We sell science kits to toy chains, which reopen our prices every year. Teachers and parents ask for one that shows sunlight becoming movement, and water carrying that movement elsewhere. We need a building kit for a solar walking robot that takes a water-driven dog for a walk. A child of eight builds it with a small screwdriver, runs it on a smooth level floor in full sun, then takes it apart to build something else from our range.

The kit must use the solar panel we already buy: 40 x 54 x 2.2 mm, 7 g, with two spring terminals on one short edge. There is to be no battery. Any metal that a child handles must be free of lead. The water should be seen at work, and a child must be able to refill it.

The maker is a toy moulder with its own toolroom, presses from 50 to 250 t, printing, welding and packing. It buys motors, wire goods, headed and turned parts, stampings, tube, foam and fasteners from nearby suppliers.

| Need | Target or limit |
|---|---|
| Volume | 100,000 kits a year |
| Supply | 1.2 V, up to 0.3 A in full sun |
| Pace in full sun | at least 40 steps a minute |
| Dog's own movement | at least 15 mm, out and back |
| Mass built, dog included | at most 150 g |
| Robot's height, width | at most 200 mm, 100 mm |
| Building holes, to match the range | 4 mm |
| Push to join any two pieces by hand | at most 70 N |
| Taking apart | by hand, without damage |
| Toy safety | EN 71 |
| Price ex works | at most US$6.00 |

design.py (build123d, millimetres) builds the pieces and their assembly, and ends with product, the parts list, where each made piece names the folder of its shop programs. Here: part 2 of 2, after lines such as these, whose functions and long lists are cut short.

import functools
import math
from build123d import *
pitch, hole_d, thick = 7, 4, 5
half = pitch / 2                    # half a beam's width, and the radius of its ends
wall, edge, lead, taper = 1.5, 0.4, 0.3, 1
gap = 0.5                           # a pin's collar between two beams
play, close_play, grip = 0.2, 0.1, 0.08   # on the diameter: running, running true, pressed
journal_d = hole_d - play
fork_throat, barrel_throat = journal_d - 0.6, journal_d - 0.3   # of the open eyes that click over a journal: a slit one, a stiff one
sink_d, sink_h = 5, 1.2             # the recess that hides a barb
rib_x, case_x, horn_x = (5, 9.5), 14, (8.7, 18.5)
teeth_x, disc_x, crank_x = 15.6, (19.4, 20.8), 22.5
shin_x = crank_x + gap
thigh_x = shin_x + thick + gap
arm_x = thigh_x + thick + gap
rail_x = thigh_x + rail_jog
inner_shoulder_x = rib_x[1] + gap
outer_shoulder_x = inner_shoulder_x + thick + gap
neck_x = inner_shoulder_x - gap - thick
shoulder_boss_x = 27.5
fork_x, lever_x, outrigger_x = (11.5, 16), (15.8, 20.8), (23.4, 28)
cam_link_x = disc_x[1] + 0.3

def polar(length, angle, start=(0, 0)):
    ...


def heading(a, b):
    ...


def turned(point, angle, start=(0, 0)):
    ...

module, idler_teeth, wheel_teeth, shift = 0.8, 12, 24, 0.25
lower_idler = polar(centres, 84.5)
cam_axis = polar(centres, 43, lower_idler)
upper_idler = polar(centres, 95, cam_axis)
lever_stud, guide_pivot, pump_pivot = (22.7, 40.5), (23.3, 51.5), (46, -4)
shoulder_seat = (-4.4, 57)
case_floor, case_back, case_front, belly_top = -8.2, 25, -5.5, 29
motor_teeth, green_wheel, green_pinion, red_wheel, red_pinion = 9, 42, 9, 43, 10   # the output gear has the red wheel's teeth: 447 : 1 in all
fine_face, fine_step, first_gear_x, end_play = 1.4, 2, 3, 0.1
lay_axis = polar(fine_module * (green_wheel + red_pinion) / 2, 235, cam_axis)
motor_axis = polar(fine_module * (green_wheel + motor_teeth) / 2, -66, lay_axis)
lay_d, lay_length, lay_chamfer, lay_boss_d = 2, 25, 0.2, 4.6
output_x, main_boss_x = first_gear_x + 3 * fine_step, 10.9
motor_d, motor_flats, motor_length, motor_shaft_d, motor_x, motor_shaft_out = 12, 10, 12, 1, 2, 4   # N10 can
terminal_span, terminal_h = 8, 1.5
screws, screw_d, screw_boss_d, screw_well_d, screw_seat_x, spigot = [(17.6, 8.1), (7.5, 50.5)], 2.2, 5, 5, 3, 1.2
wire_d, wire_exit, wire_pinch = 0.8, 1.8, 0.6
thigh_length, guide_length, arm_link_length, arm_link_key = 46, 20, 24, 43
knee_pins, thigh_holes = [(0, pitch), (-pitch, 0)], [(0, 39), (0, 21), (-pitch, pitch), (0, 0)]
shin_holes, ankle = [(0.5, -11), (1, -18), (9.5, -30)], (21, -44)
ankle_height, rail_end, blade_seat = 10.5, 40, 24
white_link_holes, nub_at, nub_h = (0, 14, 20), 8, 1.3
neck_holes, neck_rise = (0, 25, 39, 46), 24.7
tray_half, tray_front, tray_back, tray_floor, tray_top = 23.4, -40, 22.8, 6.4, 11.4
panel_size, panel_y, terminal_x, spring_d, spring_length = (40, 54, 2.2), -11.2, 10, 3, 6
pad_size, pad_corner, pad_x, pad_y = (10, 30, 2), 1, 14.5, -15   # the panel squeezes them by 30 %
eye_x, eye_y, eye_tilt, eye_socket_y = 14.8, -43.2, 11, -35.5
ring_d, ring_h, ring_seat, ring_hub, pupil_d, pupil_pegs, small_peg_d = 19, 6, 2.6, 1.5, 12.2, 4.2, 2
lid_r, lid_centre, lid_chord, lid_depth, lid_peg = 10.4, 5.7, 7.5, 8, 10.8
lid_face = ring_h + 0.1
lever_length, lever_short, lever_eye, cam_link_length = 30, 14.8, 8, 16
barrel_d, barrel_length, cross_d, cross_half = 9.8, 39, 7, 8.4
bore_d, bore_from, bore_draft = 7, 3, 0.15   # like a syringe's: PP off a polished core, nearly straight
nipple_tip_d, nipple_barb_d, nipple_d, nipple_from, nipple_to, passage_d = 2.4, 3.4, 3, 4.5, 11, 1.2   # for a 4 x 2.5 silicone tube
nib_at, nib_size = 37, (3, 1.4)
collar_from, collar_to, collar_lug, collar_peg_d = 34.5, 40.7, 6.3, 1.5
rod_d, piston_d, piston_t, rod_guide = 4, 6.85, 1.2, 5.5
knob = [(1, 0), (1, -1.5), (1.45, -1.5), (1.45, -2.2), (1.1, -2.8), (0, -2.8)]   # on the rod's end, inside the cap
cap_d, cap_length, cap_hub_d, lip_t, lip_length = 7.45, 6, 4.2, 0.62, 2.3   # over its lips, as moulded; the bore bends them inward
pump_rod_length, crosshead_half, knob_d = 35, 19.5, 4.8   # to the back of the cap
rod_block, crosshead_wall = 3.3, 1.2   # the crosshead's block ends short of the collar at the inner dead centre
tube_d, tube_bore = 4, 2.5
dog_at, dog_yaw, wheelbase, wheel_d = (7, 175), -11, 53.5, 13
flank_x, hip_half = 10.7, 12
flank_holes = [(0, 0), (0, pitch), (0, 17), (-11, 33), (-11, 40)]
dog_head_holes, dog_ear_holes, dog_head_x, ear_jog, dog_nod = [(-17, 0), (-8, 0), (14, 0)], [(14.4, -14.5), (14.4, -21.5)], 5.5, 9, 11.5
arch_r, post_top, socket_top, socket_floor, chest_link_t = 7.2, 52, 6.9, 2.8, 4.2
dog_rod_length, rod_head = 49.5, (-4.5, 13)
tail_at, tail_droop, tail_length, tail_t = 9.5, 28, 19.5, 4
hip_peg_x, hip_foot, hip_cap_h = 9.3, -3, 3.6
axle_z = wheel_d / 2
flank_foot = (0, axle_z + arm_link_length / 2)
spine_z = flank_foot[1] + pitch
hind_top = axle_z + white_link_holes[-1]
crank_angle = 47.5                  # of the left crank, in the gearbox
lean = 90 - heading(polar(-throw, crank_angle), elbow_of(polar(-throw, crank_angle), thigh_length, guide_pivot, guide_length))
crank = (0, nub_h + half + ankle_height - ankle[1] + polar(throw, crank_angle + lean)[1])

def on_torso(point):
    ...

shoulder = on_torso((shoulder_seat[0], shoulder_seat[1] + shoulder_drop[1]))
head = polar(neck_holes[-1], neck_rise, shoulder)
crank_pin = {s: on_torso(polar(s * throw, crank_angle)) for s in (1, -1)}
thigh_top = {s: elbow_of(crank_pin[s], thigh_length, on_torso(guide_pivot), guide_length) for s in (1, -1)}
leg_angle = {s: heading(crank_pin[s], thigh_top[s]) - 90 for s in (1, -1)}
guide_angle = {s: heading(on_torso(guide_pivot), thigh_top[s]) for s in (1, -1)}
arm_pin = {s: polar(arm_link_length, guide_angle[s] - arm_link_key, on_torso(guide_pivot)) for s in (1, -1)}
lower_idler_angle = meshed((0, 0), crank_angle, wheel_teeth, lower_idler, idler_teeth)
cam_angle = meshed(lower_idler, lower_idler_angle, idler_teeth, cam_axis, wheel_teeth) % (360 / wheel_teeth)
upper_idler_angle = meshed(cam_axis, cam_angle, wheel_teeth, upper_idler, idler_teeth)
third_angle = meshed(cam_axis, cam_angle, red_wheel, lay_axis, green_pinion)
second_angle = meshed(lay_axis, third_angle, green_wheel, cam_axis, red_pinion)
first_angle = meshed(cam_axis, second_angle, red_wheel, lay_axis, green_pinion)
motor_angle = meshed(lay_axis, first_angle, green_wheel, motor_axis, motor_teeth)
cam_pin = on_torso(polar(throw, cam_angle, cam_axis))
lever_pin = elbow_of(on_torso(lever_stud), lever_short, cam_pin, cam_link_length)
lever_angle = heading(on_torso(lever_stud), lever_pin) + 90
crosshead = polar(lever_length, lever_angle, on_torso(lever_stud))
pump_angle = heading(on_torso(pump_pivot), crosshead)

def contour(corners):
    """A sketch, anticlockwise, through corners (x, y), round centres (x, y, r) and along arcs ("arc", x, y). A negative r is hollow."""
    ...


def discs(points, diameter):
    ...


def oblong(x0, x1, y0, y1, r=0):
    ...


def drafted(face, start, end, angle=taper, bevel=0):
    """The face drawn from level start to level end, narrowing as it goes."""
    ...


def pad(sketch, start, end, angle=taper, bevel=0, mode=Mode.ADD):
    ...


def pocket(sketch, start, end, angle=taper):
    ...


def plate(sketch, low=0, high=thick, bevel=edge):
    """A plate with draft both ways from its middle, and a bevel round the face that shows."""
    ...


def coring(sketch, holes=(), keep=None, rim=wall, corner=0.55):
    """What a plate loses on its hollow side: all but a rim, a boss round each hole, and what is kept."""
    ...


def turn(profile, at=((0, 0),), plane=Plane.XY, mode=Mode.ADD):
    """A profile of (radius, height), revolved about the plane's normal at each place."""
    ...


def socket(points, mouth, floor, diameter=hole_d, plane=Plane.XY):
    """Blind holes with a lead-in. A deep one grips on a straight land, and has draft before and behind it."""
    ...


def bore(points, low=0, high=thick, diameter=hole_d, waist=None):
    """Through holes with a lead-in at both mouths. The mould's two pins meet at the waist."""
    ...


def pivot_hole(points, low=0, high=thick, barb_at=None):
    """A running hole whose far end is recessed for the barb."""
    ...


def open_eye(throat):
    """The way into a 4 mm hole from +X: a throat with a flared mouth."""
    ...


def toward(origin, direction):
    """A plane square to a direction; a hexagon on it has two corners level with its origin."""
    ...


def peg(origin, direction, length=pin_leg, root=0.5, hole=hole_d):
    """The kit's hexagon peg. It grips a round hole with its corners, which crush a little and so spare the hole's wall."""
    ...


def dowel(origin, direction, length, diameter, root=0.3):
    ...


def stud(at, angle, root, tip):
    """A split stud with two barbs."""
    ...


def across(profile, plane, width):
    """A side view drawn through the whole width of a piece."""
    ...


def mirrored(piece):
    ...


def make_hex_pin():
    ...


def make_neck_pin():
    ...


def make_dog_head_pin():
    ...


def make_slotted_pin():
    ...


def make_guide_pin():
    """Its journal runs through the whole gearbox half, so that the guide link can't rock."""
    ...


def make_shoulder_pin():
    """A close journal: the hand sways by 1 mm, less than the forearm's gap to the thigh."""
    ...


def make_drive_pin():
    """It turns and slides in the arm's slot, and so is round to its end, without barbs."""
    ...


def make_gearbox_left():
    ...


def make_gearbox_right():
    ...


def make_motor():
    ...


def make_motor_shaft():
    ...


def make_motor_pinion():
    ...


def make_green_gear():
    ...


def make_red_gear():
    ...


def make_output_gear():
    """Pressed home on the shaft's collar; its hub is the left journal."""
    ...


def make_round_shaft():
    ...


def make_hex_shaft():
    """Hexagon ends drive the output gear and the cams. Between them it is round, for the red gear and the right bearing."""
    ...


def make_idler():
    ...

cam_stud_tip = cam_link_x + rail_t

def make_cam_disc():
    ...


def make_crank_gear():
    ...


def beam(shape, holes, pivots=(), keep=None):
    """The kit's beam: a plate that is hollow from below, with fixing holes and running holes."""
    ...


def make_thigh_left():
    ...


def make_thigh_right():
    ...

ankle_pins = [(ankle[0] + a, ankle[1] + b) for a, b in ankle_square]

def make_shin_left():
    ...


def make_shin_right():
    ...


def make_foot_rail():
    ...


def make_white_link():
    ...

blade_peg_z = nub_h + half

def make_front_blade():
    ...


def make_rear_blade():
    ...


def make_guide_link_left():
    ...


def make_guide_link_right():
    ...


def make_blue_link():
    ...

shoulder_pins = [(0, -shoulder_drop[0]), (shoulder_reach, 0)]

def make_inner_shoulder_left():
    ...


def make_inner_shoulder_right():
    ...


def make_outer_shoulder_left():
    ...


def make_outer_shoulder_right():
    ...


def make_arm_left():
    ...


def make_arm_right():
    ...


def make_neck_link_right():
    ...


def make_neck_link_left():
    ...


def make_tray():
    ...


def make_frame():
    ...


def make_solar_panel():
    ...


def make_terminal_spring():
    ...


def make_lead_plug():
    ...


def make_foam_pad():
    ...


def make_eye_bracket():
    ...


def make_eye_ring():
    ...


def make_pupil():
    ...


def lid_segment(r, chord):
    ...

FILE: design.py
def make_eyelid():
    back = lid_face + wall - lid_depth
    with BuildPart() as part:
        pad(lid_segment(lid_r, lid_chord), back, lid_face + wall, bevel=lead)
        pocket(lid_segment(lid_r - 1.3, lid_chord - 1), back, lid_face)
        pad(discs([(0, lid_peg)], 3.4), lid_face, ring_h - 1)
        peg((0, lid_peg, ring_h - 1), (0, 0, -1), 4, hole=small_peg_d)
    return part.part


# ---- Water drive

cam_link_step, link_stud_tip = outrigger_x[0] - 0.3, outrigger_x[1] + 0.8


def make_cam_link():
    shape = contour([(-0.4, -4.2), ("arc", 8, -5.3), (cam_link_length + 1, -4.1), ("arc", cam_link_length + 4, 0), (cam_link_length + 1, 4.1), ("arc", 8, 5.3), (-0.4, 4.2), ("arc", -4.3, 0)])
    step = cam_link_length - 5.2
    with BuildPart() as part:
        pad(shape, cam_link_x, cam_stud_tip)
        pocket(oblong(step, 30, -10, 10), cam_stud_tip, cam_link_step)
        pocket(coring(oblong(0, step, -5, 5), [(0, 0)]), cam_link_x, cam_stud_tip - wall)
        pivot_hole([(0, 0)], cam_link_x, cam_stud_tip)
        stud((cam_link_length, 0), 90, cam_link_step, link_stud_tip)
    return part.part


lever_neck, lever_jaw, jaw_root, riser_from, riser_to = lever_length - 4.2, lever_length + 3.2, lever_length - 6, 4.8, 10.5
lever_under = [(lever_neck - 5.5, lever_x[0]), (lever_neck - 2, fork_x[0])]
riser_under = [(-lever_short + half, outrigger_x[0]), (-7.2, lever_x[0])]


@functools.cache
def make_lever_left():
    fork = (lever_length, 0)
    shape = contour([(0, 0, half), (3.5, -5), (riser_from, -5.5), (riser_from, half - lever_short), (0, -lever_short, half), (riser_to - 1, 1 - lever_short - half, 1), (riser_to, -12.5),
                     (lever_neck - 2, -4.6), (lever_neck, -3.7), (lever_jaw, -3.7), (lever_jaw, 3.7), (lever_length + 2, 4.6), (lever_length, lever_eye, half), (lever_neck - 2.5, half)])
    low, high = fork_x[0] - 1, outrigger_x[1] + 1
    with BuildPart() as part:
        pad(shape, fork_x[0], outrigger_x[1], 0.8)
        # The fork steps inward, and the outrigger outward over the cam link
        add(across([(-10, low), (lever_neck - 2, low), *lever_under[::-1], (-10, lever_x[0])], Plane.XZ, 60), mode=Mode.SUBTRACT)
        add(across([(riser_to + 0.1, lever_x[1]), (lever_neck - 2.5, lever_x[1]), (lever_neck, fork_x[1]), (40, fork_x[1]), (40, high), (riser_to - 0.1, high)], Plane.XZ, 60), mode=Mode.SUBTRACT)
        add(across([(-10.4, high), (-10.4, outrigger_x[1]), (-5.2, lever_x[1]), (15, lever_x[1]), (15, high)], Plane.YZ, 2 * riser_to + 2), mode=Mode.SUBTRACT)
        add(across([(-25, low), (-7.2, low), *riser_under[::-1], (-25, outrigger_x[0])], Plane.YZ, 30) & drafted(oblong(-10, riser_to + 0.4, -30, 0).face(), low, high), mode=Mode.SUBTRACT)
        pocket(coring(contour([(0, 0, half), (riser_to, -5.5), (riser_to, -12.5), (lever_neck - 2, -4.6), (lever_neck - 2, half)]), [(0, 0)]), fork_x[0], lever_x[1] - wall)
        pad(discs([(0, 0)], pitch - 0.5), lever_x[0], case_x + 0.2)
        pivot_hole([(0, 0)], case_x + 0.2, lever_x[1])
        pivot_hole([(0, -lever_short)], *outrigger_x, link_stud_tip - sink_h)
        bore([fork, (lever_length, lever_eye)], *fork_x)
        pocket(Pos(*fork) * open_eye(fork_throat), *fork_x, 0)
        for face in (low, lever_x[1]):  # the slit that lets the lower jaw spring
            pocket(oblong(jaw_root, lever_length, -1.9, -0.5, 0.6), sum(fork_x) / 2, face, -0.6)
    return part.part


def make_lever_right():
    return mirrored(make_lever_left())


along_barrel = Plane.YZ   # its normal is the barrel's axis
bore_mouth = bore_d / 2 + (barrel_length - bore_from) * math.tan(math.radians(bore_draft))


def water_room():
    """The bore, with the least draft that frees its core, and the passage through the nipple."""
    return [(0, -nipple_to), (passage_d / 2, -nipple_to), (passage_d / 2 + 0.2, bore_from - 0.5), (bore_d / 2, bore_from), (bore_mouth, barrel_length - lead), (bore_mouth + lead, barrel_length), (0, barrel_length)]


# The tip is smaller than the tube's bore, and a long cone leads to the barb's blunt crest
nipple_side = [(nipple_tip_d / 2, -nipple_to), (nipple_barb_d / 2, 2.2 - nipple_to), (nipple_barb_d / 2, 2.6 - nipple_to), (nipple_d / 2, 2.9 - nipple_to), (nipple_d / 2, -nipple_from)]


def barrel(upright):
    with BuildPart() as part:
        turn([(0, -nipple_to), *nipple_side, (2.4, -nipple_from), (2.4, -1), (barrel_d / 2, 2), (barrel_d / 2, barrel_length), (0, barrel_length)], plane=along_barrel)
        plate(discs([(0, 0)], cross_d), -cross_half, cross_half, 0)
        for side in (1, -1):
            plate(Pos(nib_at, side * barrel_d / 2) * oblong(-nib_size[1] / 2, nib_size[1] / 2, -1.2, 1.2), -nib_size[0] / 2, nib_size[0] / 2, 0)
            socket([(0, 0)], side * cross_half, side * (cross_half - thick))
        if upright:
            dowel((0, 0, 0), (0, 1, 0), socket_top, 6.2)
            socket([(0, 0)], socket_top, socket_floor, plane=toward((0, 0, 0), (0, 1, 0)))
        else:
            for side in (1, -1):  # it clicks onto the horns' pegs, and comes off to be filled
                pocket(Rot(0, 0, 90) * open_eye(barrel_throat), side * cross_half, side * (cross_half - thick), 0.6)
        turn(water_room(), plane=along_barrel, mode=Mode.SUBTRACT)
    return part.part


def make_pump_barrel():
    return barrel(False)


def make_dog_barrel():
    return barrel(True)


def make_collar_half():
    outer, peg_at = barrel_d / 2 + 1.3, (collar_from + collar_to) / 2
    with BuildPart() as part:
        turn([(0, collar_from), (outer, collar_from), (outer, collar_to - edge), (outer - edge, collar_to), (0, collar_to)], plane=along_barrel)
        pad(oblong(collar_from, collar_to, -collar_lug - 1.7, collar_lug + 1.7, 0.6), 0, 2.6)
        pocket(oblong(30, 45, -10, 10), 0, -10, 0)
        turn([(0, collar_from), (barrel_d / 2 + 0.1, collar_from), (barrel_d / 2 + 0.1, barrel_length + 0.1), (rod_d / 2 + play, barrel_length + 0.1), (rod_d / 2 + play, collar_to), (0, collar_to)],
             plane=along_barrel, mode=Mode.SUBTRACT)
        pocket(Pos(nib_at, 0) * oblong(-nib_size[1] / 2 - 0.1, nib_size[1] / 2 + 0.1, -nib_size[0] / 2 - 0.1, nib_size[0] / 2 + 0.1), 10, 0, 0)
        peg((peg_at, collar_lug + 0.1, 0), (0, 0, -1), 2.4, hole=collar_peg_d)
        bore([(peg_at, -collar_lug - 0.1)], 0, 2.6, collar_peg_d)
    return part.part


def piston(length, ribbed):
    """A ribbed or round rod along -X from the origin, with a guide flange and, at -length, the knob for the cap."""
    with BuildPart(mode=Mode.PRIVATE) as step:
        if ribbed:
            plate(oblong(-length, -2, -rod_d / 2, rod_d / 2), -0.7, 0.7, 0)
            plate(oblong(-length, -2, -0.7, 0.7), -rod_d / 2, rod_d / 2, 0)
        else:
            turn([(0, -length), (rod_d / 2, -length), (rod_d / 2, -2), (0, -2)], plane=along_barrel)
        r = piston_d / 2
        turn([*[(x, z - length) for x, z in knob[::-1]], (r, -length), (r, piston_t - length), (0, piston_t - length)], plane=along_barrel)
        turn([(0, rod_guide - length), (r, rod_guide - length), (r, rod_guide + piston_t - length), (0, rod_guide + piston_t - length)], plane=along_barrel)
    add(step.part)


def make_pump_rod():
    inner = fork_x[0] - 0.2
    with BuildPart() as part:
        piston(pump_rod_length, True)
        plate(oblong(-2.6, 2.6, -inner, inner, 0.5), -2.6, 2.6, 0)
        plate(oblong(-rod_block, 2.4, -4.8, 4.8, 0.5), -2.5, 2.5, 0)
        for side in (1, -1):
            for y0, y1, x0 in ((-3.6, 3.6, crosshead_wall - rod_block), (4.8, inner - crosshead_wall, -1.4), (crosshead_wall - inner, -4.8, -1.4)):
                pocket(oblong(x0, 1.4, y0, y1, 0.4), side * 2.6, side * 0.7)
            shank = fork_x[1] + 0.2
            turn([(0, inner - 0.5), (journal_d / 2, inner - 0.5), (journal_d / 2, shank), (knob_d / 2, shank), (knob_d / 2, crosshead_half - 0.7), (knob_d / 2 - 0.7, crosshead_half), (0, crosshead_half)],
                 plane=toward((0, 0, 0), (0, side, 0)))
    return part.part


def make_piston_cap():
    """A double cup of 40 Shore A: the front lip holds pressure, the rear lip suction. Together they press on the bore with 0.6 to 0.9 N; oiled, they drag 0.25 N at most."""
    r, root, hub, front, rear = cap_d / 2, 3.35, cap_hub_d / 2, -cap_length, -edge
    with BuildPart() as part:
        lip = lambda end, way: [(root - lip_t, end + way * lip_length), (r - lip_t, end), (r, end), (r, end + way * 0.25), (root, end + way * lip_length)]
        grips = [(x - 0.04, z) for x, z in knob[:2]] + knob[2:]
        turn(grips + [(0, front + lip_length), *lip(front, 1), *lip(rear, -1)[::-1], (hub, rear - lip_length), (hub - 0.05, 0)])
    return part.part


# ---- Dog

def make_dog_rod():
    """Like a syringe's plunger it is free to twist in its barrel; the floor keeps the hind wheels level."""
    with BuildPart() as part:
        piston(dog_rod_length, False)
        shape = oblong(*rod_head, -half, half, 0.6)
        plate(shape, -half, half, 0)
        for side in (1, -1):
            pocket(coring(shape, [(0, 0)], rim=1.3), side * half, side * 0.7)
        bore([(0, 0)], -half, half)
        peg((tail_at, -half, 0), (0, -1, 0), tail_t)
    return part.part


@functools.cache
def make_flank_left():
    knee, top = flank_holes[2], flank_holes[-1]
    shape = contour([(0, 0, half), (*knee, half), (top[0] + half, 29.5), (*top, half), (top[0] - half, 26.6), (-half, 15.6)])
    with BuildPart() as part:
        plate(Pos(*top) * oblong(-1, 1, 2, half + 2.2, 0.6), 0.3, thick - edge, 0)
        beam(shape, flank_holes)
        dowel((top[0] - half, flank_holes[3][1], thick / 2), (-1, 0, 0), 4, hole_d)
    return part.part


def make_flank_right():
    return mirrored(make_flank_left())


ear_ramp, dog_head_boss = (-9, -12.2), thick - dog_head_x - flank_x + gap
dog_head_face = [(20, thick), (ear_ramp[0] + 4, thick), (ear_ramp[1] + 1.4, thick + ear_jog), (-40, thick + ear_jog)]


def make_dog_head():
    ear = dog_ear_holes[0][0]
    shape = contour([(*dog_head_holes[0], half), (ear - half - 2, -half), (ear - half, -half - 2), (*dog_ear_holes[1], half), (ear + half, 2.6), (7.5, 8.7), (1, 4.7, 4), (-8, half + 4, -4)])
    with BuildPart() as part:
        pad(shape, thick + ear_jog, 0, 0.6)
        add(across(dog_head_face + [(-40, ear_jog), (ear_ramp[1] + 1, ear_jog), (ear_ramp[0] + 1, 0), (20, 0)], Plane.YZ, 60), mode=Mode.INTERSECT)
        rooms = coring(shape, [(0, 0), *dog_head_holes, *dog_ear_holes], rim=1.3)
        hollow = across([(20, wall), (ear_ramp[0] + 2.4, wall), (ear_ramp[1] + 1.4, ear_jog + wall), (-40, ear_jog + wall), (-40, 30), (20, 30)], Plane.YZ, 60)
        for room in rooms.faces():
            add(drafted(room, thick + ear_jog, 0, 0.6) & hollow, mode=Mode.SUBTRACT)
        pad(discs([(0, 0)], pitch - 0.3), 0, dog_head_boss)
        bore(dog_head_holes)
        bore([(0, 0)], dog_head_boss, thick)
        bore(dog_ear_holes, ear_jog, thick + ear_jog)
    return part.part


def make_chest_arch():
    inner, side_x = barrel_d / 2, flank_x - 0.1
    with BuildPart() as part:
        plate(contour([(side_x, -half), (side_x, half), (6.3, half), ("arc", 0, arch_r), (-6.3, half), (-side_x, half), (-side_x, -half)]), -2.6, 2.6, 0)
        plate(oblong(-3, 3, inner + 0.5, arch_r + 0.1), -2.5, 2.5, 0)
        pocket(discs([(0, 0)], 2 * inner + 0.1), 3, -3, 0)
        pocket(oblong(0.4 - inner, inner - 0.4, -5, 0), 3, -3, 0)
        peg((0, arch_r, 0), (0, 1, 0), 4)
        for side in (1, -1):
            peg((side * side_x, 0, 0), (side, 0, 0))
            for level in (2.6, -2.6):
                pocket(Pos(side * 7.9, 0) * oblong(-1.3, 1.3, -2.1, 2.1, 0.4), level, level / 4)
    return part.part


def make_chest_link():
    with BuildPart() as part:
        plate(contour([(-pitch, 0, half), (half + 0.5, -half), (half + 0.5, half)]), 0, chest_link_t)
        bore([(0, 0), (-pitch, 0)], 0, chest_link_t)
        peg((half + 0.5, 0, chest_link_t / 2), (1, 0, 0))
    return part.part


def make_head_post():
    top, foot = post_top - spine_z - arch_r - 0.1 - chest_link_t, -chest_link_t - 4
    with BuildPart() as part:
        turn([(0, 0), (2.4, 0), (2.4, 1), (2, 7), (2, top - lead), (2 - lead, top), (0, top)])
        peg((0, 0, 0), (0, 0, -1), -foot, root=0)
    return part.part


def make_hip():
    seat, top, side_in = half + 0.1, 7.2, 5.2
    flank = [(side_in, seat), (side_in, hip_foot), (hip_half, hip_foot), (hip_half, 3.4), (10, 3.4), (4.5, top)]
    shape = contour(flank + [(-x, z) for x, z in flank[::-1]])
    with BuildPart() as part:
        plate(shape, -half, half, 0)
        peg((0, seat, 0), (0, -1, 0), 5.5)
        for side in (1, -1):
            peg((side * hip_half, hind_top - spine_z, 0), (side, 0, 0), thick)
            peg((side * hip_peg_x, hip_foot, 0), (0, -1, 0), 5.5)
            for level in (half, -half):
                pocket(Pos(side * 8.6, 0) * oblong(-2.1, 2.1, -1.8, 2.4, 0.4), level, level / 5)
        for level in (half, -half):
            pocket(oblong(-4.2, 4.2, seat + 1.1, top - 1.1, 0.3), level, level / 3)
    return part.part


def make_hip_cap():
    with BuildPart() as part:
        plate(oblong(-2.85, 2.85, -half, half, 0.8), 0, hip_cap_h, lead)
        bore([(0, 0)], 0, hip_cap_h)
    return part.part


def make_tail():
    side, prong, crotch = half - 0.3, 0.9, tail_length - 5
    shape = contour([(0, 0, side), (tail_length - prong, prong - side, prong), (crotch, 2 * prong - side), (crotch, side - 2 * prong), (tail_length - prong, side - prong, prong)])
    with BuildPart() as part:
        plate(shape, 0, tail_t, 0)
        pocket(oblong(half, crotch - wall, wall - side, side - wall, 0.5), 0, tail_t - wall)
        bore([(0, 0)], 0, tail_t)
    return part.part


def make_wheel():
    r = wheel_d / 2
    with BuildPart() as part:
        turn([(0, 0), (3.4, 0), (3.5, 1.4), (r - 1.6, 1.4), (r - 1.5, 0.6), (r - edge, 0.6), (r, 0.6 + edge), (r - 0.06, 4.2), (r - edge, 4.6), (r - 1.4, 4.6), (r - 1.5, 3.2), (3.9, 3.2), (3.8, thick), (0, thick)])
        pivot_hole([(0, 0)])
    return part.part


# ---- Places

def layer(x, at, angle=0, way=1):
    """A flat piece on the plane x, its origin at (back, up), its X axis at an angle, its Z axis along way * x."""
    return Plane((x, *at), x_dir=(0, *polar(1, angle)), z_dir=(way, 0, 0)).location


def on_leg(side, point):
    return turned(point, leg_angle[side], crank_pin[side])


def geared(x, at, angle, way=1):
    return layer(x, on_torso(at), angle + lean, way)


def on_shoulder(point):
    return turned(point, lean, shoulder)


def foot(side, along):
    return on_leg(side, (ankle[0] + along, ankle[1] - ankle_height))


def blade_place(side, along):
    up = polar(1, leg_angle[side] + 90)
    return Plane((side * rail_x, *polar(-blade_peg_z, leg_angle[side] + 90, foot(side, along))), x_dir=(-side, 0, 0), z_dir=(0, *up)).location


sides = (1, -1)
head_place = Pos(0, *head)
eye = {s: head_place * Pos(s * eye_x, eye_y, 0) * Rot(90, 0, 0) * Rot(0, 0, s * eye_tilt) for s in sides}
terminal_y, terminal_z = panel_y + panel_size[1] / 2, tray_top - spring_d / 2 - 0.1
terminal = {s: head_place * Pos(s * terminal_x, terminal_y, terminal_z) * Rot(-90, 0, 0) for s in sides}
pump = layer(0, on_torso(pump_pivot), pump_angle)
pump_rod = layer(0, crosshead, pump_angle) * Rot(90, 0, 0)
dog = Pos(*dog_at) * Rot(0, 0, dog_yaw)
dog_neck = (flank_holes[-1][0], flank_foot[1] + flank_holes[-1][1])
dog_barrel = dog * layer(0, (-pitch, spine_z))
dog_rod = dog * Pos(0, wheelbase, spine_z) * Rot(0, 0, 90)
foreleg_x, hind_leg_x = flank_x + thick + gap, hip_half + 0.2
wheel_seats = [(s, s * (x + thick), (y, axle_z)) for x, y in ((foreleg_x, 0), (hind_leg_x, wheelbase)) for s in sides]
collar_halves = (Rot(90, 0, 0), Rot(-90, 0, 0))
cap_turn = Rot(0, 90, 0)
tube_lead, tube_way = (19, 25), [(-10, 84, 42), (-48, 128, -24)]   # the poles of its curve
lead_ways = {1: [(6, 54.5, 150), (4.5, 51.5, 128), (3, 53, 104)], -1: [(-12, 50.5, 141), (-11.5, 52, 128), (-7, 53, 104)]}
nipples = [place * Pos(-nipple_from, 0, 0) * Rot(0, -90, 0) for place in (pump, dog_barrel)]
cuff = nipple_to - nipple_from + 1


def tube_line():
    start, end = (Plane(nipple).offset(cuff) for nipple in nipples)
    return Edge.make_bezier(start.origin, start.offset(tube_lead[0]).origin, *tube_way, end.offset(tube_lead[1]).origin, end.origin)


def make_tube():
    with BuildPart() as part:
        with BuildSketch(Plane(nipples[0]).offset(cuff)):
            Circle(tube_d / 2)
            Circle(tube_bore / 2, mode=Mode.SUBTRACT)
        sweep(path=tube_line())
        for nipple in nipples:  # stretched over it
            inner = [(max(r, tube_bore / 2) - 0.03, -x - nipple_from) for r, x in nipple_side]
            outer = [(math.sqrt(r * r + (tube_d ** 2 - tube_bore ** 2) / 4), z) for r, z in inner[:0:-1]]
            turn([*outer, (tube_d / 2 + 0.05, cuff), (tube_bore / 2 - 0.05, cuff), *inner], plane=Plane(nipple))
    return part.part


hand = {1: "left", -1: "right"}

# Each hexagon pin: its place, and the copies that it sits in
hex_pins = [
    *[(layer(s * (thigh_x - gap), on_leg(s, at), leg_angle[s], s), f"Shin {hand[s]}-1", f"Thigh {hand[s]}-1") for s in sides for at in knee_pins],
    *[(layer(s * (thigh_x - gap), on_leg(s, at), leg_angle[s], s), f"Shin {hand[s]}-1", f"Foot rail-{k}") for k, s in enumerate(sides, 1) for at in ankle_pins],
    *[(layer(s * (rail_x - gap), foot(s, -rail_end), leg_angle[s], s), f"White link-{k}", f"Foot rail-{k}") for k, s in enumerate(sides, 1)],
    *[(layer(s * (thigh_x - gap), on_torso(guide_pivot), guide_angle[s] - arm_link_key, s), f"Guide link {hand[s]}-1", f"Blue link-{k}") for k, s in enumerate(sides, 1)],
    *[(layer(s * rib_x[1], on_torso(shoulder_seat), lean, s), f"Gearbox {hand[s]}-1", f"Inner shoulder {hand[s]}-1") for s in sides],
    *[(layer(s * rib_x[1], shoulder, lean, s), f"Neck link {hand[s]}-1", f"Inner shoulder {hand[s]}-1") for s in sides],
    *[(layer(s * (outer_shoulder_x - gap), on_shoulder(at), lean, s), f"Inner shoulder {hand[s]}-1", f"Outer shoulder {hand[s]}-1") for s in sides for at in shoulder_pins],
    *[(dog * layer(s * (foreleg_x - gap), flank_foot, 90, s), f"Flank {hand[s]}-1", f"Blue link-{k}") for k, s in enumerate(sides, 3)],
    (dog * layer(-flank_x, dog_neck, 90), "Flank right-1", "Dog head-1"),
    (dog * layer(dog_head_x - thick - gap, turned(dog_head_holes[-1], dog_nod, dog_neck), 90), "Dog head-1"),
]
# Each slotted pin: its place, the copy that it is pressed into, and the copy that turns on it
slotted_pins = [
    *[(geared(s * case_x, (0, 0), 0, s), f"Gearbox {hand[s]}-1", f"Crank gear-{k}") for k, s in enumerate(sides, 1)],
    *[(layer(s * crank_x, crank_pin[s], crank_angle + lean + 30, s), f"Crank gear-{k}", f"Shin {hand[s]}-1") for k, s in enumerate(sides, 1)],
    *[(layer(s * (thigh_x - gap), thigh_top[s], guide_angle[s], s), f"Guide link {hand[s]}-1", f"Thigh {hand[s]}-1") for s in sides],
    *[(dog * layer(x, at, 90, s), leg, f"Wheel-{k}") for k, ((s, x, at), leg) in enumerate(zip(wheel_seats, ("Blue link-3", "Blue link-4", "White link-3", "White link-4")), 1)],
]

if __name__ == "__main__":
    hex_pin_, slotted_pin_, idler, cam_disc, crank_gear = make_hex_pin(), make_slotted_pin(), make_idler(), make_cam_disc(), make_crank_gear()
    green_gear, cam_link, collar_half, piston_cap, shoulder_pin = make_green_gear(), make_cam_link(), make_collar_half(), make_piston_cap(), make_shoulder_pin()
    foot_rail, white_link, blue_link, front_blade, rear_blade = make_foot_rail(), make_white_link(), make_blue_link(), make_front_blade(), make_rear_blade()
    eye_bracket, eye_ring, pupil, eyelid, wheel, hip_cap = make_eye_bracket(), make_eye_ring(), make_pupil(), make_eyelid(), make_wheel(), make_hip_cap()
    foam_pad, terminal_spring, lead_plug, guide_pin, drive_pin = make_foam_pad(), make_terminal_spring(), make_lead_plug(), make_guide_pin(), make_drive_pin()
    with BuildPart() as screw:  # ISO 7049, ST2.2 x 9.5
        turn([(0, -9.5), (0.2, -9.5), (screw_d / 2, -7.74), (screw_d / 2, 0), (2.1, 0), (2.1, 1.06), (1.4, 1.83), (0, 1.83)])
        for angle in (0, 90):
            pocket(Rot(0, 0, angle) * oblong(-1.1, 1.1, -0.25, 0.25), 1.83, 0.8, 0)
    assembly = Compound(children=[
        geared(0, (0, 0), 0) * make_gearbox_right(),  # Gearbox right-1
        geared(0, (0, 0), 0) * make_gearbox_left(),  # Gearbox left-1
        *[geared(-screw_seat_x, at, 0, -1) * screw.part for at in screws],  # Screw
        geared(motor_x, motor_axis, 0) * make_motor(),  # Motor-1
        geared(motor_x, motor_axis, motor_angle) * make_motor_shaft(),  # Motor shaft-1
        geared(motor_x, motor_axis, motor_angle) * make_motor_pinion(),  # Motor pinion-1
        geared(case_x - 1 - lay_length, lay_axis, 0) * make_round_shaft(),  # Round shaft-1
        geared(first_gear_x, lay_axis, first_angle) * green_gear,  # Green gear-1
        geared(first_gear_x + fine_step, cam_axis, second_angle) * make_red_gear(),  # Red gear-1
        geared(first_gear_x + 2 * fine_step, lay_axis, third_angle) * green_gear,  # Green gear-2
        geared(output_x, cam_axis, cam_angle) * make_output_gear(),  # Output gear-1
        geared(0, cam_axis, cam_angle) * make_hex_shaft(),  # Hex shaft-1
        *[geared(0, cam_axis, cam_angle, s) * cam_disc for s in sides],  # Cam disc
        *[geared(0, at, angle, s) * idler for at, angle in ((lower_idler, lower_idler_angle), (upper_idler, upper_idler_angle)) for s in sides],  # Idler
        *[layer(0, crank, heading(crank, crank_pin[s]), s) * crank_gear for s in sides],  # Crank gear
        layer(shin_x, crank_pin[1], leg_angle[1]) * make_shin_left(),  # Shin left-1
        layer(-shin_x, crank_pin[-1], leg_angle[-1]) * make_shin_right(),  # Shin right-1
        layer(thigh_x, crank_pin[1], leg_angle[1]) * make_thigh_left(),  # Thigh left-1
        layer(-thigh_x, crank_pin[-1], leg_angle[-1]) * make_thigh_right(),  # Thigh right-1
        *[layer(s * thigh_x, foot(s, 0), leg_angle[s] + 90 - 90 * s, s) * foot_rail for s in sides],  # Foot rail
        *[layer(s * (rail_x - gap - thick), foot(s, -rail_end - white_link_holes[1]), leg_angle[s], s) * white_link for s in sides],  # White link
        *[blade_place(s, -blade_seat) * front_blade for s in sides],  # Front blade
        *[blade_place(s, blade_seat) * rear_blade for s in sides],  # Rear blade
        layer(shin_x, on_torso(guide_pivot), guide_angle[1]) * make_guide_link_left(),  # Guide link left-1
        layer(-shin_x, on_torso(guide_pivot), guide_angle[-1]) * make_guide_link_right(),  # Guide link right-1
        *[layer(s * thigh_x, on_torso(guide_pivot), guide_angle[s] - arm_link_key, s) * blue_link for s in sides],  # Blue link
        layer(inner_shoulder_x, shoulder, lean) * make_inner_shoulder_left(),  # Inner shoulder left-1
        layer(-inner_shoulder_x, shoulder, lean) * make_inner_shoulder_right(),  # Inner shoulder right-1
        layer(outer_shoulder_x, shoulder, lean) * make_outer_shoulder_left(),  # Outer shoulder left-1
        layer(-outer_shoulder_x, shoulder, lean) * make_outer_shoulder_right(),  # Outer shoulder right-1
        *[layer(s * shoulder_boss_x, shoulder, 30, s) * shoulder_pin for s in sides],  # Shoulder pin
        layer(arm_x, shoulder, heading(shoulder, arm_pin[1])) * make_arm_left(),  # Arm left-1
        layer(-arm_x, shoulder, heading(shoulder, arm_pin[-1])) * make_arm_right(),  # Arm right-1
        layer(neck_x + thick, shoulder, neck_rise) * make_neck_link_left(),  # Neck link left-1
        layer(-neck_x - thick, shoulder, neck_rise) * make_neck_link_right(),  # Neck link right-1
        layer(-neck_x, polar(neck_holes[1], neck_rise, shoulder), 90) * make_neck_pin(),  # Neck pin-1
        head_place * make_tray(),  # Tray-1
        *[head_place * Pos(s * pad_x, pad_y, tray_floor + wall) * foam_pad for s in sides],  # Foam pad
        head_place * Pos(0, panel_y, tray_top - panel_size[2] + 0.1) * make_solar_panel(),  # Solar panel-1
        *[terminal[s] * terminal_spring for s in sides],  # Terminal spring
        *[terminal[s] * Pos(0, 0, spring_length) * lead_plug for s in sides],  # Lead plug
        head_place * make_frame(),  # Frame-1
        *[head_place * layer(s * eye_x, (eye_socket_y, 0)) * eye_bracket for s in sides],  # Eye bracket
        *[eye[s] * eye_ring for s in sides],  # Eye ring
        *[eye[s] * Pos(0, 0, ring_seat) * pupil for s in sides],  # Pupil
        *[eye[s] * eyelid for s in sides],  # Eyelid
        *[layer(0, cam_pin, heading(cam_pin, lever_pin), s) * cam_link for s in sides],  # Cam link
        layer(0, on_torso(lever_stud), lever_angle) * make_lever_left(),  # Lever left-1
        layer(0, on_torso(lever_stud), lever_angle) * make_lever_right(),  # Lever right-1
        pump * make_pump_barrel(),  # Pump barrel-1
        pump_rod * make_pump_rod(),  # Pump rod-1
        dog_barrel * make_dog_barrel(),  # Dog barrel-1
        dog_rod * make_dog_rod(),  # Dog rod-1
        *[place * Pos(-length, 0, 0) * cap_turn * piston_cap for place, length in ((pump_rod, pump_rod_length), (dog_rod, dog_rod_length))],  # Piston cap
        *[place * side * collar_half for place in (pump, dog_barrel) for side in collar_halves],  # Collar half
        Location() * make_tube(),  # Tube-1
        dog * layer(flank_x, flank_foot) * make_flank_left(),  # Flank left-1
        dog * layer(-flank_x, flank_foot) * make_flank_right(),  # Flank right-1
        *[dog * layer(s * foreleg_x, (0, axle_z), 90, s) * blue_link for s in sides],  # Blue link
        dog * layer(dog_head_x - thick, dog_neck, dog_nod) * make_dog_head(),  # Dog head-1
        dog * layer(dog_head_x, dog_neck, 90) * make_dog_head_pin(),  # Dog head pin-1
        dog * Pos(0, 0, spine_z) * Rot(90, 0, 0) * make_chest_arch(),  # Chest arch-1
        dog * Pos(0, 0, spine_z + arch_r + 0.1) * Rot(0, 0, 90) * make_chest_link(),  # Chest link-1
        dog * Pos(0, -pitch, spine_z + arch_r + 0.1 + chest_link_t) * make_head_post(),  # Head post-1
        dog * Pos(0, wheelbase, spine_z) * Rot(90, 0, 0) * make_hip(),  # Hip-1
        *[dog * Pos(s * hip_peg_x, wheelbase, spine_z + hip_foot - hip_cap_h) * hip_cap for s in sides],  # Hip cap
        *[dog * layer(s * hind_leg_x, (wheelbase, hind_top), -90, s) * white_link for s in sides],  # White link
        dog * layer(half + 0.1, (wheelbase + tail_at, spine_z), -tail_droop) * make_tail(),  # Tail-1
        *[dog * layer(x + s * gap, at, 0, s) * wheel for s, x, at in wheel_seats],  # Wheel
        *[place * hex_pin_ for place, *_ in hex_pins],  # Hex pin
        *[place * slotted_pin_ for place, *_ in slotted_pins],  # Slotted pin
        *[layer(s * (case_x + gap), on_torso(guide_pivot), guide_angle[s] - arm_link_key, -s) * guide_pin for s in sides],  # Guide pin
        *[layer(s * (arm_x - gap), arm_pin[s], heading(shoulder, arm_pin[s]) - 20, s) * drive_pin for s in sides],  # Drive pin
    ])

    blue, yellow, white, grey = "#1f3c96 plastic", "#f8dc1c plastic", "#f1f1f3 plastic", "#4c4d52 plastic"
    acetal = "acetal (POM)"
    moulded = [
        ("ABS", blue, ["Gearbox left", "Gearbox right", "Shin left", "Shin right", "Arm left", "Arm right", "Blue link", "Tray", "Pupil", "Dog head"]),
        ("ABS", yellow, ["Thigh left", "Thigh right", "Guide link left", "Guide link right", "Front blade", "Rear blade", "Inner shoulder left", "Inner shoulder right",
                         "Outer shoulder left", "Outer shoulder right", "Neck link left", "Neck link right", "Frame", "Eye ring", "Cam link", "Lever left", "Lever right",
                         "Pump rod", "Dog rod", "Flank left", "Flank right", "Hip cap", "Tail"]),
        ("ABS", white, ["Foot rail", "White link", "Eyelid", "Collar half", "Chest link", "Head post", "Wheel"]),
        (acetal, grey, ["Hex pin", "Slotted pin", "Guide pin", "Drive pin", "Shoulder pin", "Neck pin", "Dog head pin", "Eye bracket", "Chest arch", "Hip"]),
        (acetal, white, ["Cam disc", "Crank gear", "Output gear"]),
        (acetal, yellow, ["Motor pinion"]),
        ("PA6", yellow, ["Idler"]),
        ("PA6", "#2e9e48 plastic", ["Green gear"]),
        (acetal, "#cc2a22 plastic", ["Red gear"]),
        ("PP", "clear #0874c8 plastic", ["Pump barrel", "Dog barrel"]),
        ("TPE", "red rubber", ["Piston cap"]),
    ]
    made = moulded + [("mild steel S235", "nickel", ["Round shaft"]), ("cold-heading steel C10C", "nickel", ["Hex shaft"]), ("foam", "black foam", ["Foam pad"])]
    motor = "solar DC motor N10, 1.2 V, 14000 rpm, 0.3 W, with leads"
    panel = "solar panel 1.2 V 0.3 A, 54 x 40 x 2.2, with spring terminals"
    both = list(enumerate(sides, 1))
    X = [1, 0, 0]

    def hexes(*copies):
        """The hexagon pins between these copies."""
        return [f"Hex pin-{n}" for n, (_, *seats) in enumerate(hex_pins, 1) if all(seat in copies for seat in seats)]

    def pivots(copy):
        """The slotted pins that are pressed into this copy."""
        return [f"Slotted pin-{n}" for n, (_, a, _) in enumerate(slotted_pins, 1) if a == copy]

    def pinned(*copies):
        return [*copies, *hexes(*copies), *(pin for copy in copies for pin in pivots(copy))]

    def hinge(name, on, at, x=0, **more):
        return {"name": name, "type": "hinge", "on": on, "moves": name, "at": [x, *at], "axis": X, **more}

    def way(place, direction):
        return list((place * Pos(*direction)).position - place.position)

    def put(copies, direction=None, travel=12):
        return {"put": copies if isinstance(copies, list) else [copies], **({"from": list(direction), "travel": travel} if direction else {})}

    def group(name, *steps):
        return {"group": name, "steps": list(steps)}

    def out(side):
        return [side, 0, 0]

    def dog_out(side):
        return way(dog, out(side))

    def cylinder(name, place, n):
        """Cap on rod, rod into barrel, and the collar's halves over its mouth."""
        return [group(f"{name} piston", put(f"{name} rod-1"), put(f"Piston cap-{n}", way(place, (-1, 0, 0)), 8)),
                group(f"{name} cylinder", put(f"{name} barrel-1"), put(f"@{name} piston", way(place, X), 45),
                      put(f"Collar half-{2 * n - 1}", way(place, (0, -1, 0))), put(f"Collar half-{2 * n}", way(place, (0, 1, 0))))]

    def leg(k, s):
        shin, thigh, rail, toe = f"Shin {hand[s]}-1", f"Thigh {hand[s]}-1", f"Foot rail-{k}", f"White link-{k}"
        return [group(f"{hand[s]} foot", put(rail), put(hexes(rail, toe), out(-s)), put(toe, out(-s)), put([f"Front blade-{k}", f"Rear blade-{k}"], out(-s))),
                group(f"{hand[s]} leg", put(shin), put(hexes(shin, thigh) + hexes(shin, rail), out(s)), put(thigh, out(s)), put(f"@{hand[s]} foot", out(s), 20))]

    def lead_wire(side):
        plug = (terminal[side] * Pos(0, 0, spring_length + 5.5)).position
        tab = on_torso(polar(side * terminal_span / 2, 90, motor_axis))
        inside_x, forward = motor_x - motor_length - terminal_h, [0, *polar(-1, lean)]
        through = [([plug.X, plug.Y, plug.Z], [0, 1, 0]), *[(list(at), [0, 0, -1]) for at in lead_ways[side]],
                   ([side * 7.2, *on_torso((42, 11))], [0, -1, -0.8]),
                   *[([0, *on_torso((back, wire_exit + side * 0.45))], forward) for back in (case_back + 1, case_back - wall)],
                   ([-5.5, *on_torso((19.3, motor_axis[1] + side * 1.2))], [-1, 0, 0]),
                   ([inside_x + 0.3, *on_torso((14.6, motor_axis[1] + side * 2.2))], [0, *polar(-1, lean - side * 15)]), ([inside_x + 0.3, *tab], [0, *polar(-1, lean - side * 15)])]
        return {"d": wire_d, "finish": "black plastic" if side > 0 else "red plastic", "through": [["torso", at, direction] for at, direction in through]}

    def water():
        """The column of water, which pushes and pulls from one piston's cap to the other's."""
        line, push, pull = tube_line(), way(pump, (-1, 0, 0)), way(dog_barrel, X)
        spot = lambda place, along: list((place * Pos(along, 0, 0)).position)
        through = [["pump piston", spot(pump_rod, -pump_rod_length - cap_length), push], ["pump barrel", spot(pump, -nipple_to), push],
                   *[["torso", list(line @ (k / 8)), list(line % (k / 8))] for k in range(1, 8)],
                   ["torso", spot(dog_barrel, -nipple_to), pull], ["dog piston", spot(dog_rod, -dog_rod_length - cap_length), pull]]
        return {"d": passage_d - play, "finish": "clear", "through": through}

    def travel(reach):
        """A piston whose flange is so far up its barrel goes in until its cap meets the floor, and out until its guide meets the collar."""
        return [round(bore_from + cap_length - reach, 2), round(barrel_length + 0.1 - rod_guide - piston_t - reach, 2)]

    dog_axis = way(dog, (0, 1, 0))
    product = {
        "name": "Solar walking robot with a water-driven dog",
        "yearly": 100000,
        "pieces": {
            **{name: {"folder": name.lower().replace(" ", "_"), "material": material, "finish": finish} for material, finish, names in made for name in names},
            "Screw": {"bought": "TAPPING 2.2x9.5"},
            "Motor": {"bought": motor, "material": "steel", "finish": "zinc steel", "grams": 4.5},
            "Motor shaft": {"bought": motor, "material": "steel", "finish": "steel", "grams": 0.1},
            "Solar panel": {"bought": panel, "material": "epoxy", "finish": "#46558f plastic", "grams": 7},
            "Terminal spring": {"bought": panel, "material": "steel", "finish": "nickel", "grams": 0.1},
            "Lead plug": {"bought": "crimped lead pin 1.6 mm, unleaded brass", "material": "brass", "finish": "nickel", "grams": 0.1},
            "Tube": {"bought": "silicone tube 4 x 2.5, 150 long", "material": "silicone", "finish": "#18a5cc rubber", "grams": 1.4, "tube": tube_d},
        },
        "bodies": {
            "torso": [],
            "rotor": ["Motor shaft-1", "Motor pinion-1"],
            "first gear": ["Green gear-1"], "second gear": ["Red gear-1"], "third gear": ["Green gear-2"],
            "cam shaft": ["Hex shaft-1", "Output gear-1", "Cam disc-1", "Cam disc-2"],
            **{name: copies for k, s in both for name, copies in {
                f"{hand[s]} idler": [f"Idler-{k}"],
                f"{hand[s]} upper idler": [f"Idler-{k + 2}"],
                f"{hand[s]} crank": pinned(f"Crank gear-{k}"),
                f"{hand[s]} leg": pinned(f"Shin {hand[s]}-1", f"Thigh {hand[s]}-1", f"Foot rail-{k}", f"White link-{k}", f"Front blade-{k}", f"Rear blade-{k}"),
                f"{hand[s]} guide": pinned(f"Guide link {hand[s]}-1", f"Blue link-{k}", f"Guide pin-{k}", f"Drive pin-{k}"),
                f"{hand[s]} arm": [f"Arm {hand[s]}-1"],
                f"{hand[s]} cam link": [f"Cam link-{k}"],
                f"{hand[s]} lever": [f"Lever {hand[s]}-1"]}.items()},
            "pump barrel": ["Pump barrel-1", "Collar half-1", "Collar half-2"],
            "pump piston": ["Pump rod-1", "Piston cap-1"],
            "dog piston": pinned("Dog rod-1", "Piston cap-2", "Hip-1", "Hip cap-1", "Hip cap-2", "Tail-1", "White link-3", "White link-4"),
            **{f"wheel {n}": [f"Wheel-{n}"] for n in range(1, 5)},
        },
        "joins": [
            *[[f"Hex pin-{n}", copy, "press"] for n, (_, *copies) in enumerate(hex_pins, 1) for copy in copies],
            *[[f"Slotted pin-{n}", copy, how] for n, (_, *copies) in enumerate(slotted_pins, 1) for copy, how in zip(copies, ("press", "snap")) if not copy.startswith("Thigh")],
            ["Motor pinion-1", "Motor shaft-1", "press"], ["Output gear-1", "Hex shaft-1", "press"], ["Frame-1", "Tray-1", "snap"],
            *[join for k, s in both for join in (
                [f"Cam disc-{k}", "Hex shaft-1", "press"],
                [f"Idler-{k}", f"Gearbox {hand[s]}-1", "snap"], [f"Idler-{k + 2}", f"Gearbox {hand[s]}-1", "snap"],
                [f"Cam link-{k}", f"Cam disc-{k}", "snap"],
                [f"Guide pin-{k}", f"Guide link {hand[s]}-1", "press"], [f"Guide pin-{k}", f"Gearbox {hand[s]}-1", "snap"], [f"Drive pin-{k}", f"Blue link-{k}", "press"],
                [f"Lever {hand[s]}-1", f"Gearbox {hand[s]}-1", "snap"], ["Pump barrel-1", f"Gearbox {hand[s]}-1", "snap"],
                [f"Front blade-{k}", f"Foot rail-{k}", "press"], [f"Rear blade-{k}", f"Foot rail-{k}", "press"],
                [f"Shoulder pin-{k}", f"Outer shoulder {hand[s]}-1", "press"], [f"Shoulder pin-{k}", f"Arm {hand[s]}-1", "snap"],
                ["Neck pin-1", f"Neck link {hand[s]}-1", "press"], ["Tray-1", f"Neck link {hand[s]}-1", "press"],
                [f"Foam pad-{k}", "Tray-1", "glue"], [f"Lead plug-{k}", f"Terminal spring-{k}", "press"],
                [f"Eye bracket-{k}", "Tray-1", "press"], [f"Eye bracket-{k}", f"Eye ring-{k}", "press"],
                [f"Pupil-{k}", f"Eye ring-{k}", "press"], [f"Eyelid-{k}", f"Eye ring-{k}", "press"],
                [f"Collar half-{2 * k - 1}", f"Collar half-{2 * k}", "press"],
                ["Chest arch-1", f"Flank {hand[s]}-1", "press"], ["Hip-1", f"White link-{k + 2}", "press"], ["Hip-1", f"Hip cap-{k}", "press"])],
            ["Piston cap-1", "Pump rod-1", "snap"], ["Piston cap-2", "Dog rod-1", "snap"],
            ["Tube-1", "Pump barrel-1", "press"], ["Tube-1", "Dog barrel-1", "press"],
            ["Dog head pin-1", "Dog head-1", "press"], ["Dog head pin-1", "Flank left-1", "press"],
            ["Chest arch-1", "Dog barrel-1", "snap"], ["Chest arch-1", "Chest link-1", "press"],
            ["Head post-1", "Chest link-1", "press"], ["Head post-1", "Dog barrel-1", "press"],
            ["Hip-1", "Dog rod-1", "press"], ["Tail-1", "Dog rod-1", "press"],
        ],
        "joints": [
            hinge("cam shaft", "torso", on_torso(cam_axis)),
            hinge("third gear", "torso", on_torso(lay_axis), first_gear_x + 2 * fine_step),
            hinge("second gear", "torso", on_torso(cam_axis), first_gear_x + fine_step),
            hinge("first gear", "torso", on_torso(lay_axis), first_gear_x),
            hinge("rotor", "torso", on_torso(motor_axis)),
            *[joint for s in sides for joint in (
                hinge(f"{hand[s]} idler", "torso", on_torso(lower_idler), s * teeth_x),
                hinge(f"{hand[s]} upper idler", "torso", on_torso(upper_idler), s * teeth_x),
                hinge(f"{hand[s]} crank", "torso", crank, s * teeth_x),
                hinge(f"{hand[s]} leg", f"{hand[s]} crank", crank_pin[s], s * shin_x),
                hinge(f"{hand[s]} guide", "torso", on_torso(guide_pivot), s * case_x),
                hinge(f"{hand[s]} arm", "torso", shoulder, s * arm_x),
                hinge(f"{hand[s]} cam link", "cam shaft", cam_pin, s * cam_link_x),
                hinge(f"{hand[s]} lever", "torso", on_torso(lever_stud), s * lever_x[0]))],
            hinge("pump barrel", "torso", on_torso(pump_pivot)),
            {"name": "pump piston", "type": "slide", "on": "pump barrel", "moves": "pump piston", "at": [0, *crosshead], "axis": way(pump, X),
             "range": travel(math.dist(on_torso(pump_pivot), crosshead) - pump_rod_length)},
            {"name": "dog piston", "type": "slide", "on": "torso", "moves": "dog piston", "at": list(dog_barrel.position), "axis": dog_axis, "range": travel(pitch + wheelbase - dog_rod_length)},
            *[{"name": f"wheel {n}", "type": "hinge", "on": "torso" if n < 3 else "dog piston", "moves": f"wheel {n}", "at": list((dog * Pos(x, *at)).position), "axis": dog_out(1)}
              for n, (_, x, at) in enumerate(wheel_seats, 1)],
        ],
        # These are snaps as well: thigh and lever click over barbs, and the crosshead clicks into the forks
        "loops": [loop for s in sides for loop in (
            {"between": [f"{hand[s]} leg", f"{hand[s]} guide"], "at": [s * thigh_x, *thigh_top[s]], "axis": X},
            {"between": [f"{hand[s]} arm", f"{hand[s]} guide"], "type": "slot", "at": [s * arm_x, *arm_pin[s]], "axis": X, "along": [0, *polar(1, heading(shoulder, arm_pin[s]))]},
            {"between": [f"{hand[s]} lever", f"{hand[s]} cam link"], "at": [s * outrigger_x[0], *lever_pin], "axis": X},
            {"between": [f"{hand[s]} lever", "pump piston"], "at": [s * fork_x[0], *crosshead], "axis": X})],
        "couples": [
            {"follows": "third gear", "drive": "cam shaft", "ratio": -red_wheel / green_pinion, "between": ["Green gear-2", "Output gear-1"]},
            {"follows": "second gear", "drive": "third gear", "ratio": -green_wheel / red_pinion, "between": ["Red gear-1", "Green gear-2"]},
            {"follows": "first gear", "drive": "second gear", "ratio": -red_wheel / green_pinion, "between": ["Green gear-1", "Red gear-1"]},
            {"follows": "rotor", "drive": "first gear", "ratio": -green_wheel / motor_teeth, "between": ["Motor pinion-1", "Green gear-1"]},
            *[couple for k, s in both for couple in (
                {"follows": f"{hand[s]} idler", "drive": "cam shaft", "ratio": -wheel_teeth / idler_teeth, "between": [f"Idler-{k}", f"Cam disc-{k}"]},
                {"follows": f"{hand[s]} upper idler", "drive": "cam shaft", "ratio": -wheel_teeth / idler_teeth, "between": [f"Idler-{k + 2}", f"Cam disc-{k}"]},
                {"follows": f"{hand[s]} crank", "drive": f"{hand[s]} idler", "ratio": -idler_teeth / wheel_teeth, "between": [f"Crank gear-{k}", f"Idler-{k}"]})],
            {"follows": "dog piston", "drive": "pump piston", "ratio": -1, "cable": True},
        ],
        # The panel's current limits the motor to 0.15 mN m running and 0.19 stalled, through 447 : 1 at 60 % dry, more when oiled.
        # At their worst the legs ask 0.021 N m, and the pump's 0.7 N (two seals, water, the dog's rod) 0.008
        "drives": [{"joint": "cam shaft", "by": ["Motor-1", "Motor shaft-1"], "rated": 0.04, "peak": 0.051, "speed": 147}],
        "balances": True,
        # The tube is a hose, and the dog's leash
        "slings": [["Tube-1", "torso", "pump barrel"]],
        # One rail: the panel's 1.2 V at up to 0.3 A, by the red and the black lead from its spring terminals to the motor. Shade stops it.
        "cables": [*[lead_wire(s) for s in sides], water()],
        "order": [
            # Piston caps, gear teeth and journals are oiled from the kit's sachet of silicone oil as they go in
            *cylinder("Pump", pump, 1),
            group("motor", put(["Motor-1", "Motor shaft-1"]), put("Motor pinion-1", X, 6)),
            group("geared shaft", put("Hex shaft-1"), put("Output gear-1", X, 15)),
            group("motor half", put("Gearbox right-1"), put("@motor", X, 25)),
            # Both shafts stand in the left half, and each gear slides down its own
            put("Gearbox left-1"), put("@geared shaft", out(-1), 30), put("Round shaft-1", out(-1), 30),
            *[put(gear, out(-1), 35) for gear in ("Green gear-2", "Red gear-1", "Green gear-1")],
            put("@motor half", out(-1), 35), put(["Screw-1", "Screw-2"], out(-1), 30),
            # The builder swings the pump back while the levers go on, and then clicks its crosshead into their forks
            put("@Pump cylinder", way(pump, (0, -1, 0)), 20),
            *[step for k, s in both for step in (
                group(f"{hand[s]} eye", put(f"Eye ring-{k}"), put(f"Pupil-{k}", (0, -1, 0)), put(f"Eyelid-{k}", (0, -1, 0)), put(f"Eye bracket-{k}", (0, 1, 0))),
                group(f"{hand[s]} shoulder", put(f"Inner shoulder {hand[s]}-1"), put(hexes(f"Inner shoulder {hand[s]}-1", f"Outer shoulder {hand[s]}-1"), out(s)),
                      put(f"Outer shoulder {hand[s]}-1", out(s)), put(f"Shoulder pin-{k}", out(s)),
                      put(hexes(f"Inner shoulder {hand[s]}-1", f"Gearbox {hand[s]}-1") + hexes(f"Inner shoulder {hand[s]}-1", f"Neck link {hand[s]}-1"), out(-s))))],
            group("head", put("Tray-1"), put(["Foam pad-1", "Foam pad-2"], (0, 0, 1)), put(["Solar panel-1", "Terminal spring-1", "Terminal spring-2"], (0, 0, 1)),
                  put("Frame-1", (0, 0, 1)), put("Neck link right-1", out(-1), 6), put("Neck pin-1", X), put("Neck link left-1", X, 6), put(["@left eye", "@right eye"], (0, 0, -1), 6)),
            put("@right shoulder", out(-1), 30), put("@head", X, 60), put("@left shoulder", X, 30),
            *[step for k, s in both for step in (
                put([f"Idler-{k}", f"Idler-{k + 2}"], out(s)), put(f"Cam disc-{k}", out(s)),
                put(pivots(f"Gearbox {hand[s]}-1"), out(s)), put(f"Crank gear-{k}", out(s)), put(pivots(f"Crank gear-{k}"), out(s)),
                put(f"Cam link-{k}", out(s)), put(f"Lever {hand[s]}-1", out(s), 20),
                group(f"{hand[s]} guide", put(f"Guide link {hand[s]}-1"), put(f"Guide pin-{k}", out(-s)),
                      put(pivots(f"Guide link {hand[s]}-1") + hexes(f"Guide link {hand[s]}-1", f"Blue link-{k}"), out(s)),
                      put(f"Blue link-{k}", out(s)), put(f"Drive pin-{k}", out(s))),
                put(f"@{hand[s]} guide", out(s), 20), *leg(k, s), put(f"@{hand[s]} leg", out(s), 70))],
            *[put(f"Arm {hand[s]}-1", out(s)) for s in sides],
            *cylinder("Dog", dog_barrel, 2),
            *[step for k, s in both for step in (
                group(f"{hand[s]} foreleg", put(f"Flank {hand[s]}-1"), put(hexes(f"Flank {hand[s]}-1", f"Blue link-{k + 2}"), dog_out(s)), put(f"Blue link-{k + 2}", dog_out(s)),
                      put(pivots(f"Blue link-{k + 2}"), dog_out(s)), put(f"Wheel-{k}", dog_out(s))),
                group(f"{hand[s]} hind leg", put(f"White link-{k + 2}"), put(pivots(f"White link-{k + 2}"), dog_out(s)), put(f"Wheel-{k + 2}", dog_out(s))))],
            group("dog head", put("Dog head-1"), put(hexes("Dog head-1"), dog_out(-1))),
            group("dog", put("@Dog cylinder"), put("Chest arch-1", (0, 0, 1), 15), put("Chest link-1", (0, 0, 1)), put("Head post-1", (0, 0, 1)),
                  put("@right foreleg", dog_out(-1)), put(hexes("Flank right-1", "Dog head-1")[:1], dog_out(1)), put("@dog head", dog_out(1), 30), put("Dog head pin-1", dog_out(1)),
                  put("@left foreleg", dog_out(1)), put("Tail-1", dog_out(1)), put("Hip-1", (0, 0, 1)), put(["Hip cap-1", "Hip cap-2"], (0, 0, -1), 6),
                  put("@left hind leg", dog_out(1)), put("@right hind leg", dog_out(-1))),
            put("@dog", (0, 0, 1), 30),
            # The tube is pushed on both nipples before the cylinders are fitted, all three full of water
            {"put": ["Tube-1"], "in_place": "threaded"},
            put(["Lead plug-1", "Lead plug-2"], (0, 1, 0)),
        ],
        "show": [{"move": {"cam shaft": 900}, "seconds": 6.2, "steady": True}],
        "spec": {"grams": 135, "volts": 1.2,
                 "flows": [{"of": "water", "bar": 0.2, "bore": 1, "in": list((pump * Pos(bore_from + 1, 0, 0)).position), "out": list((dog_barrel * Pos(bore_from + 1, 0, 0)).position)}]},
    }
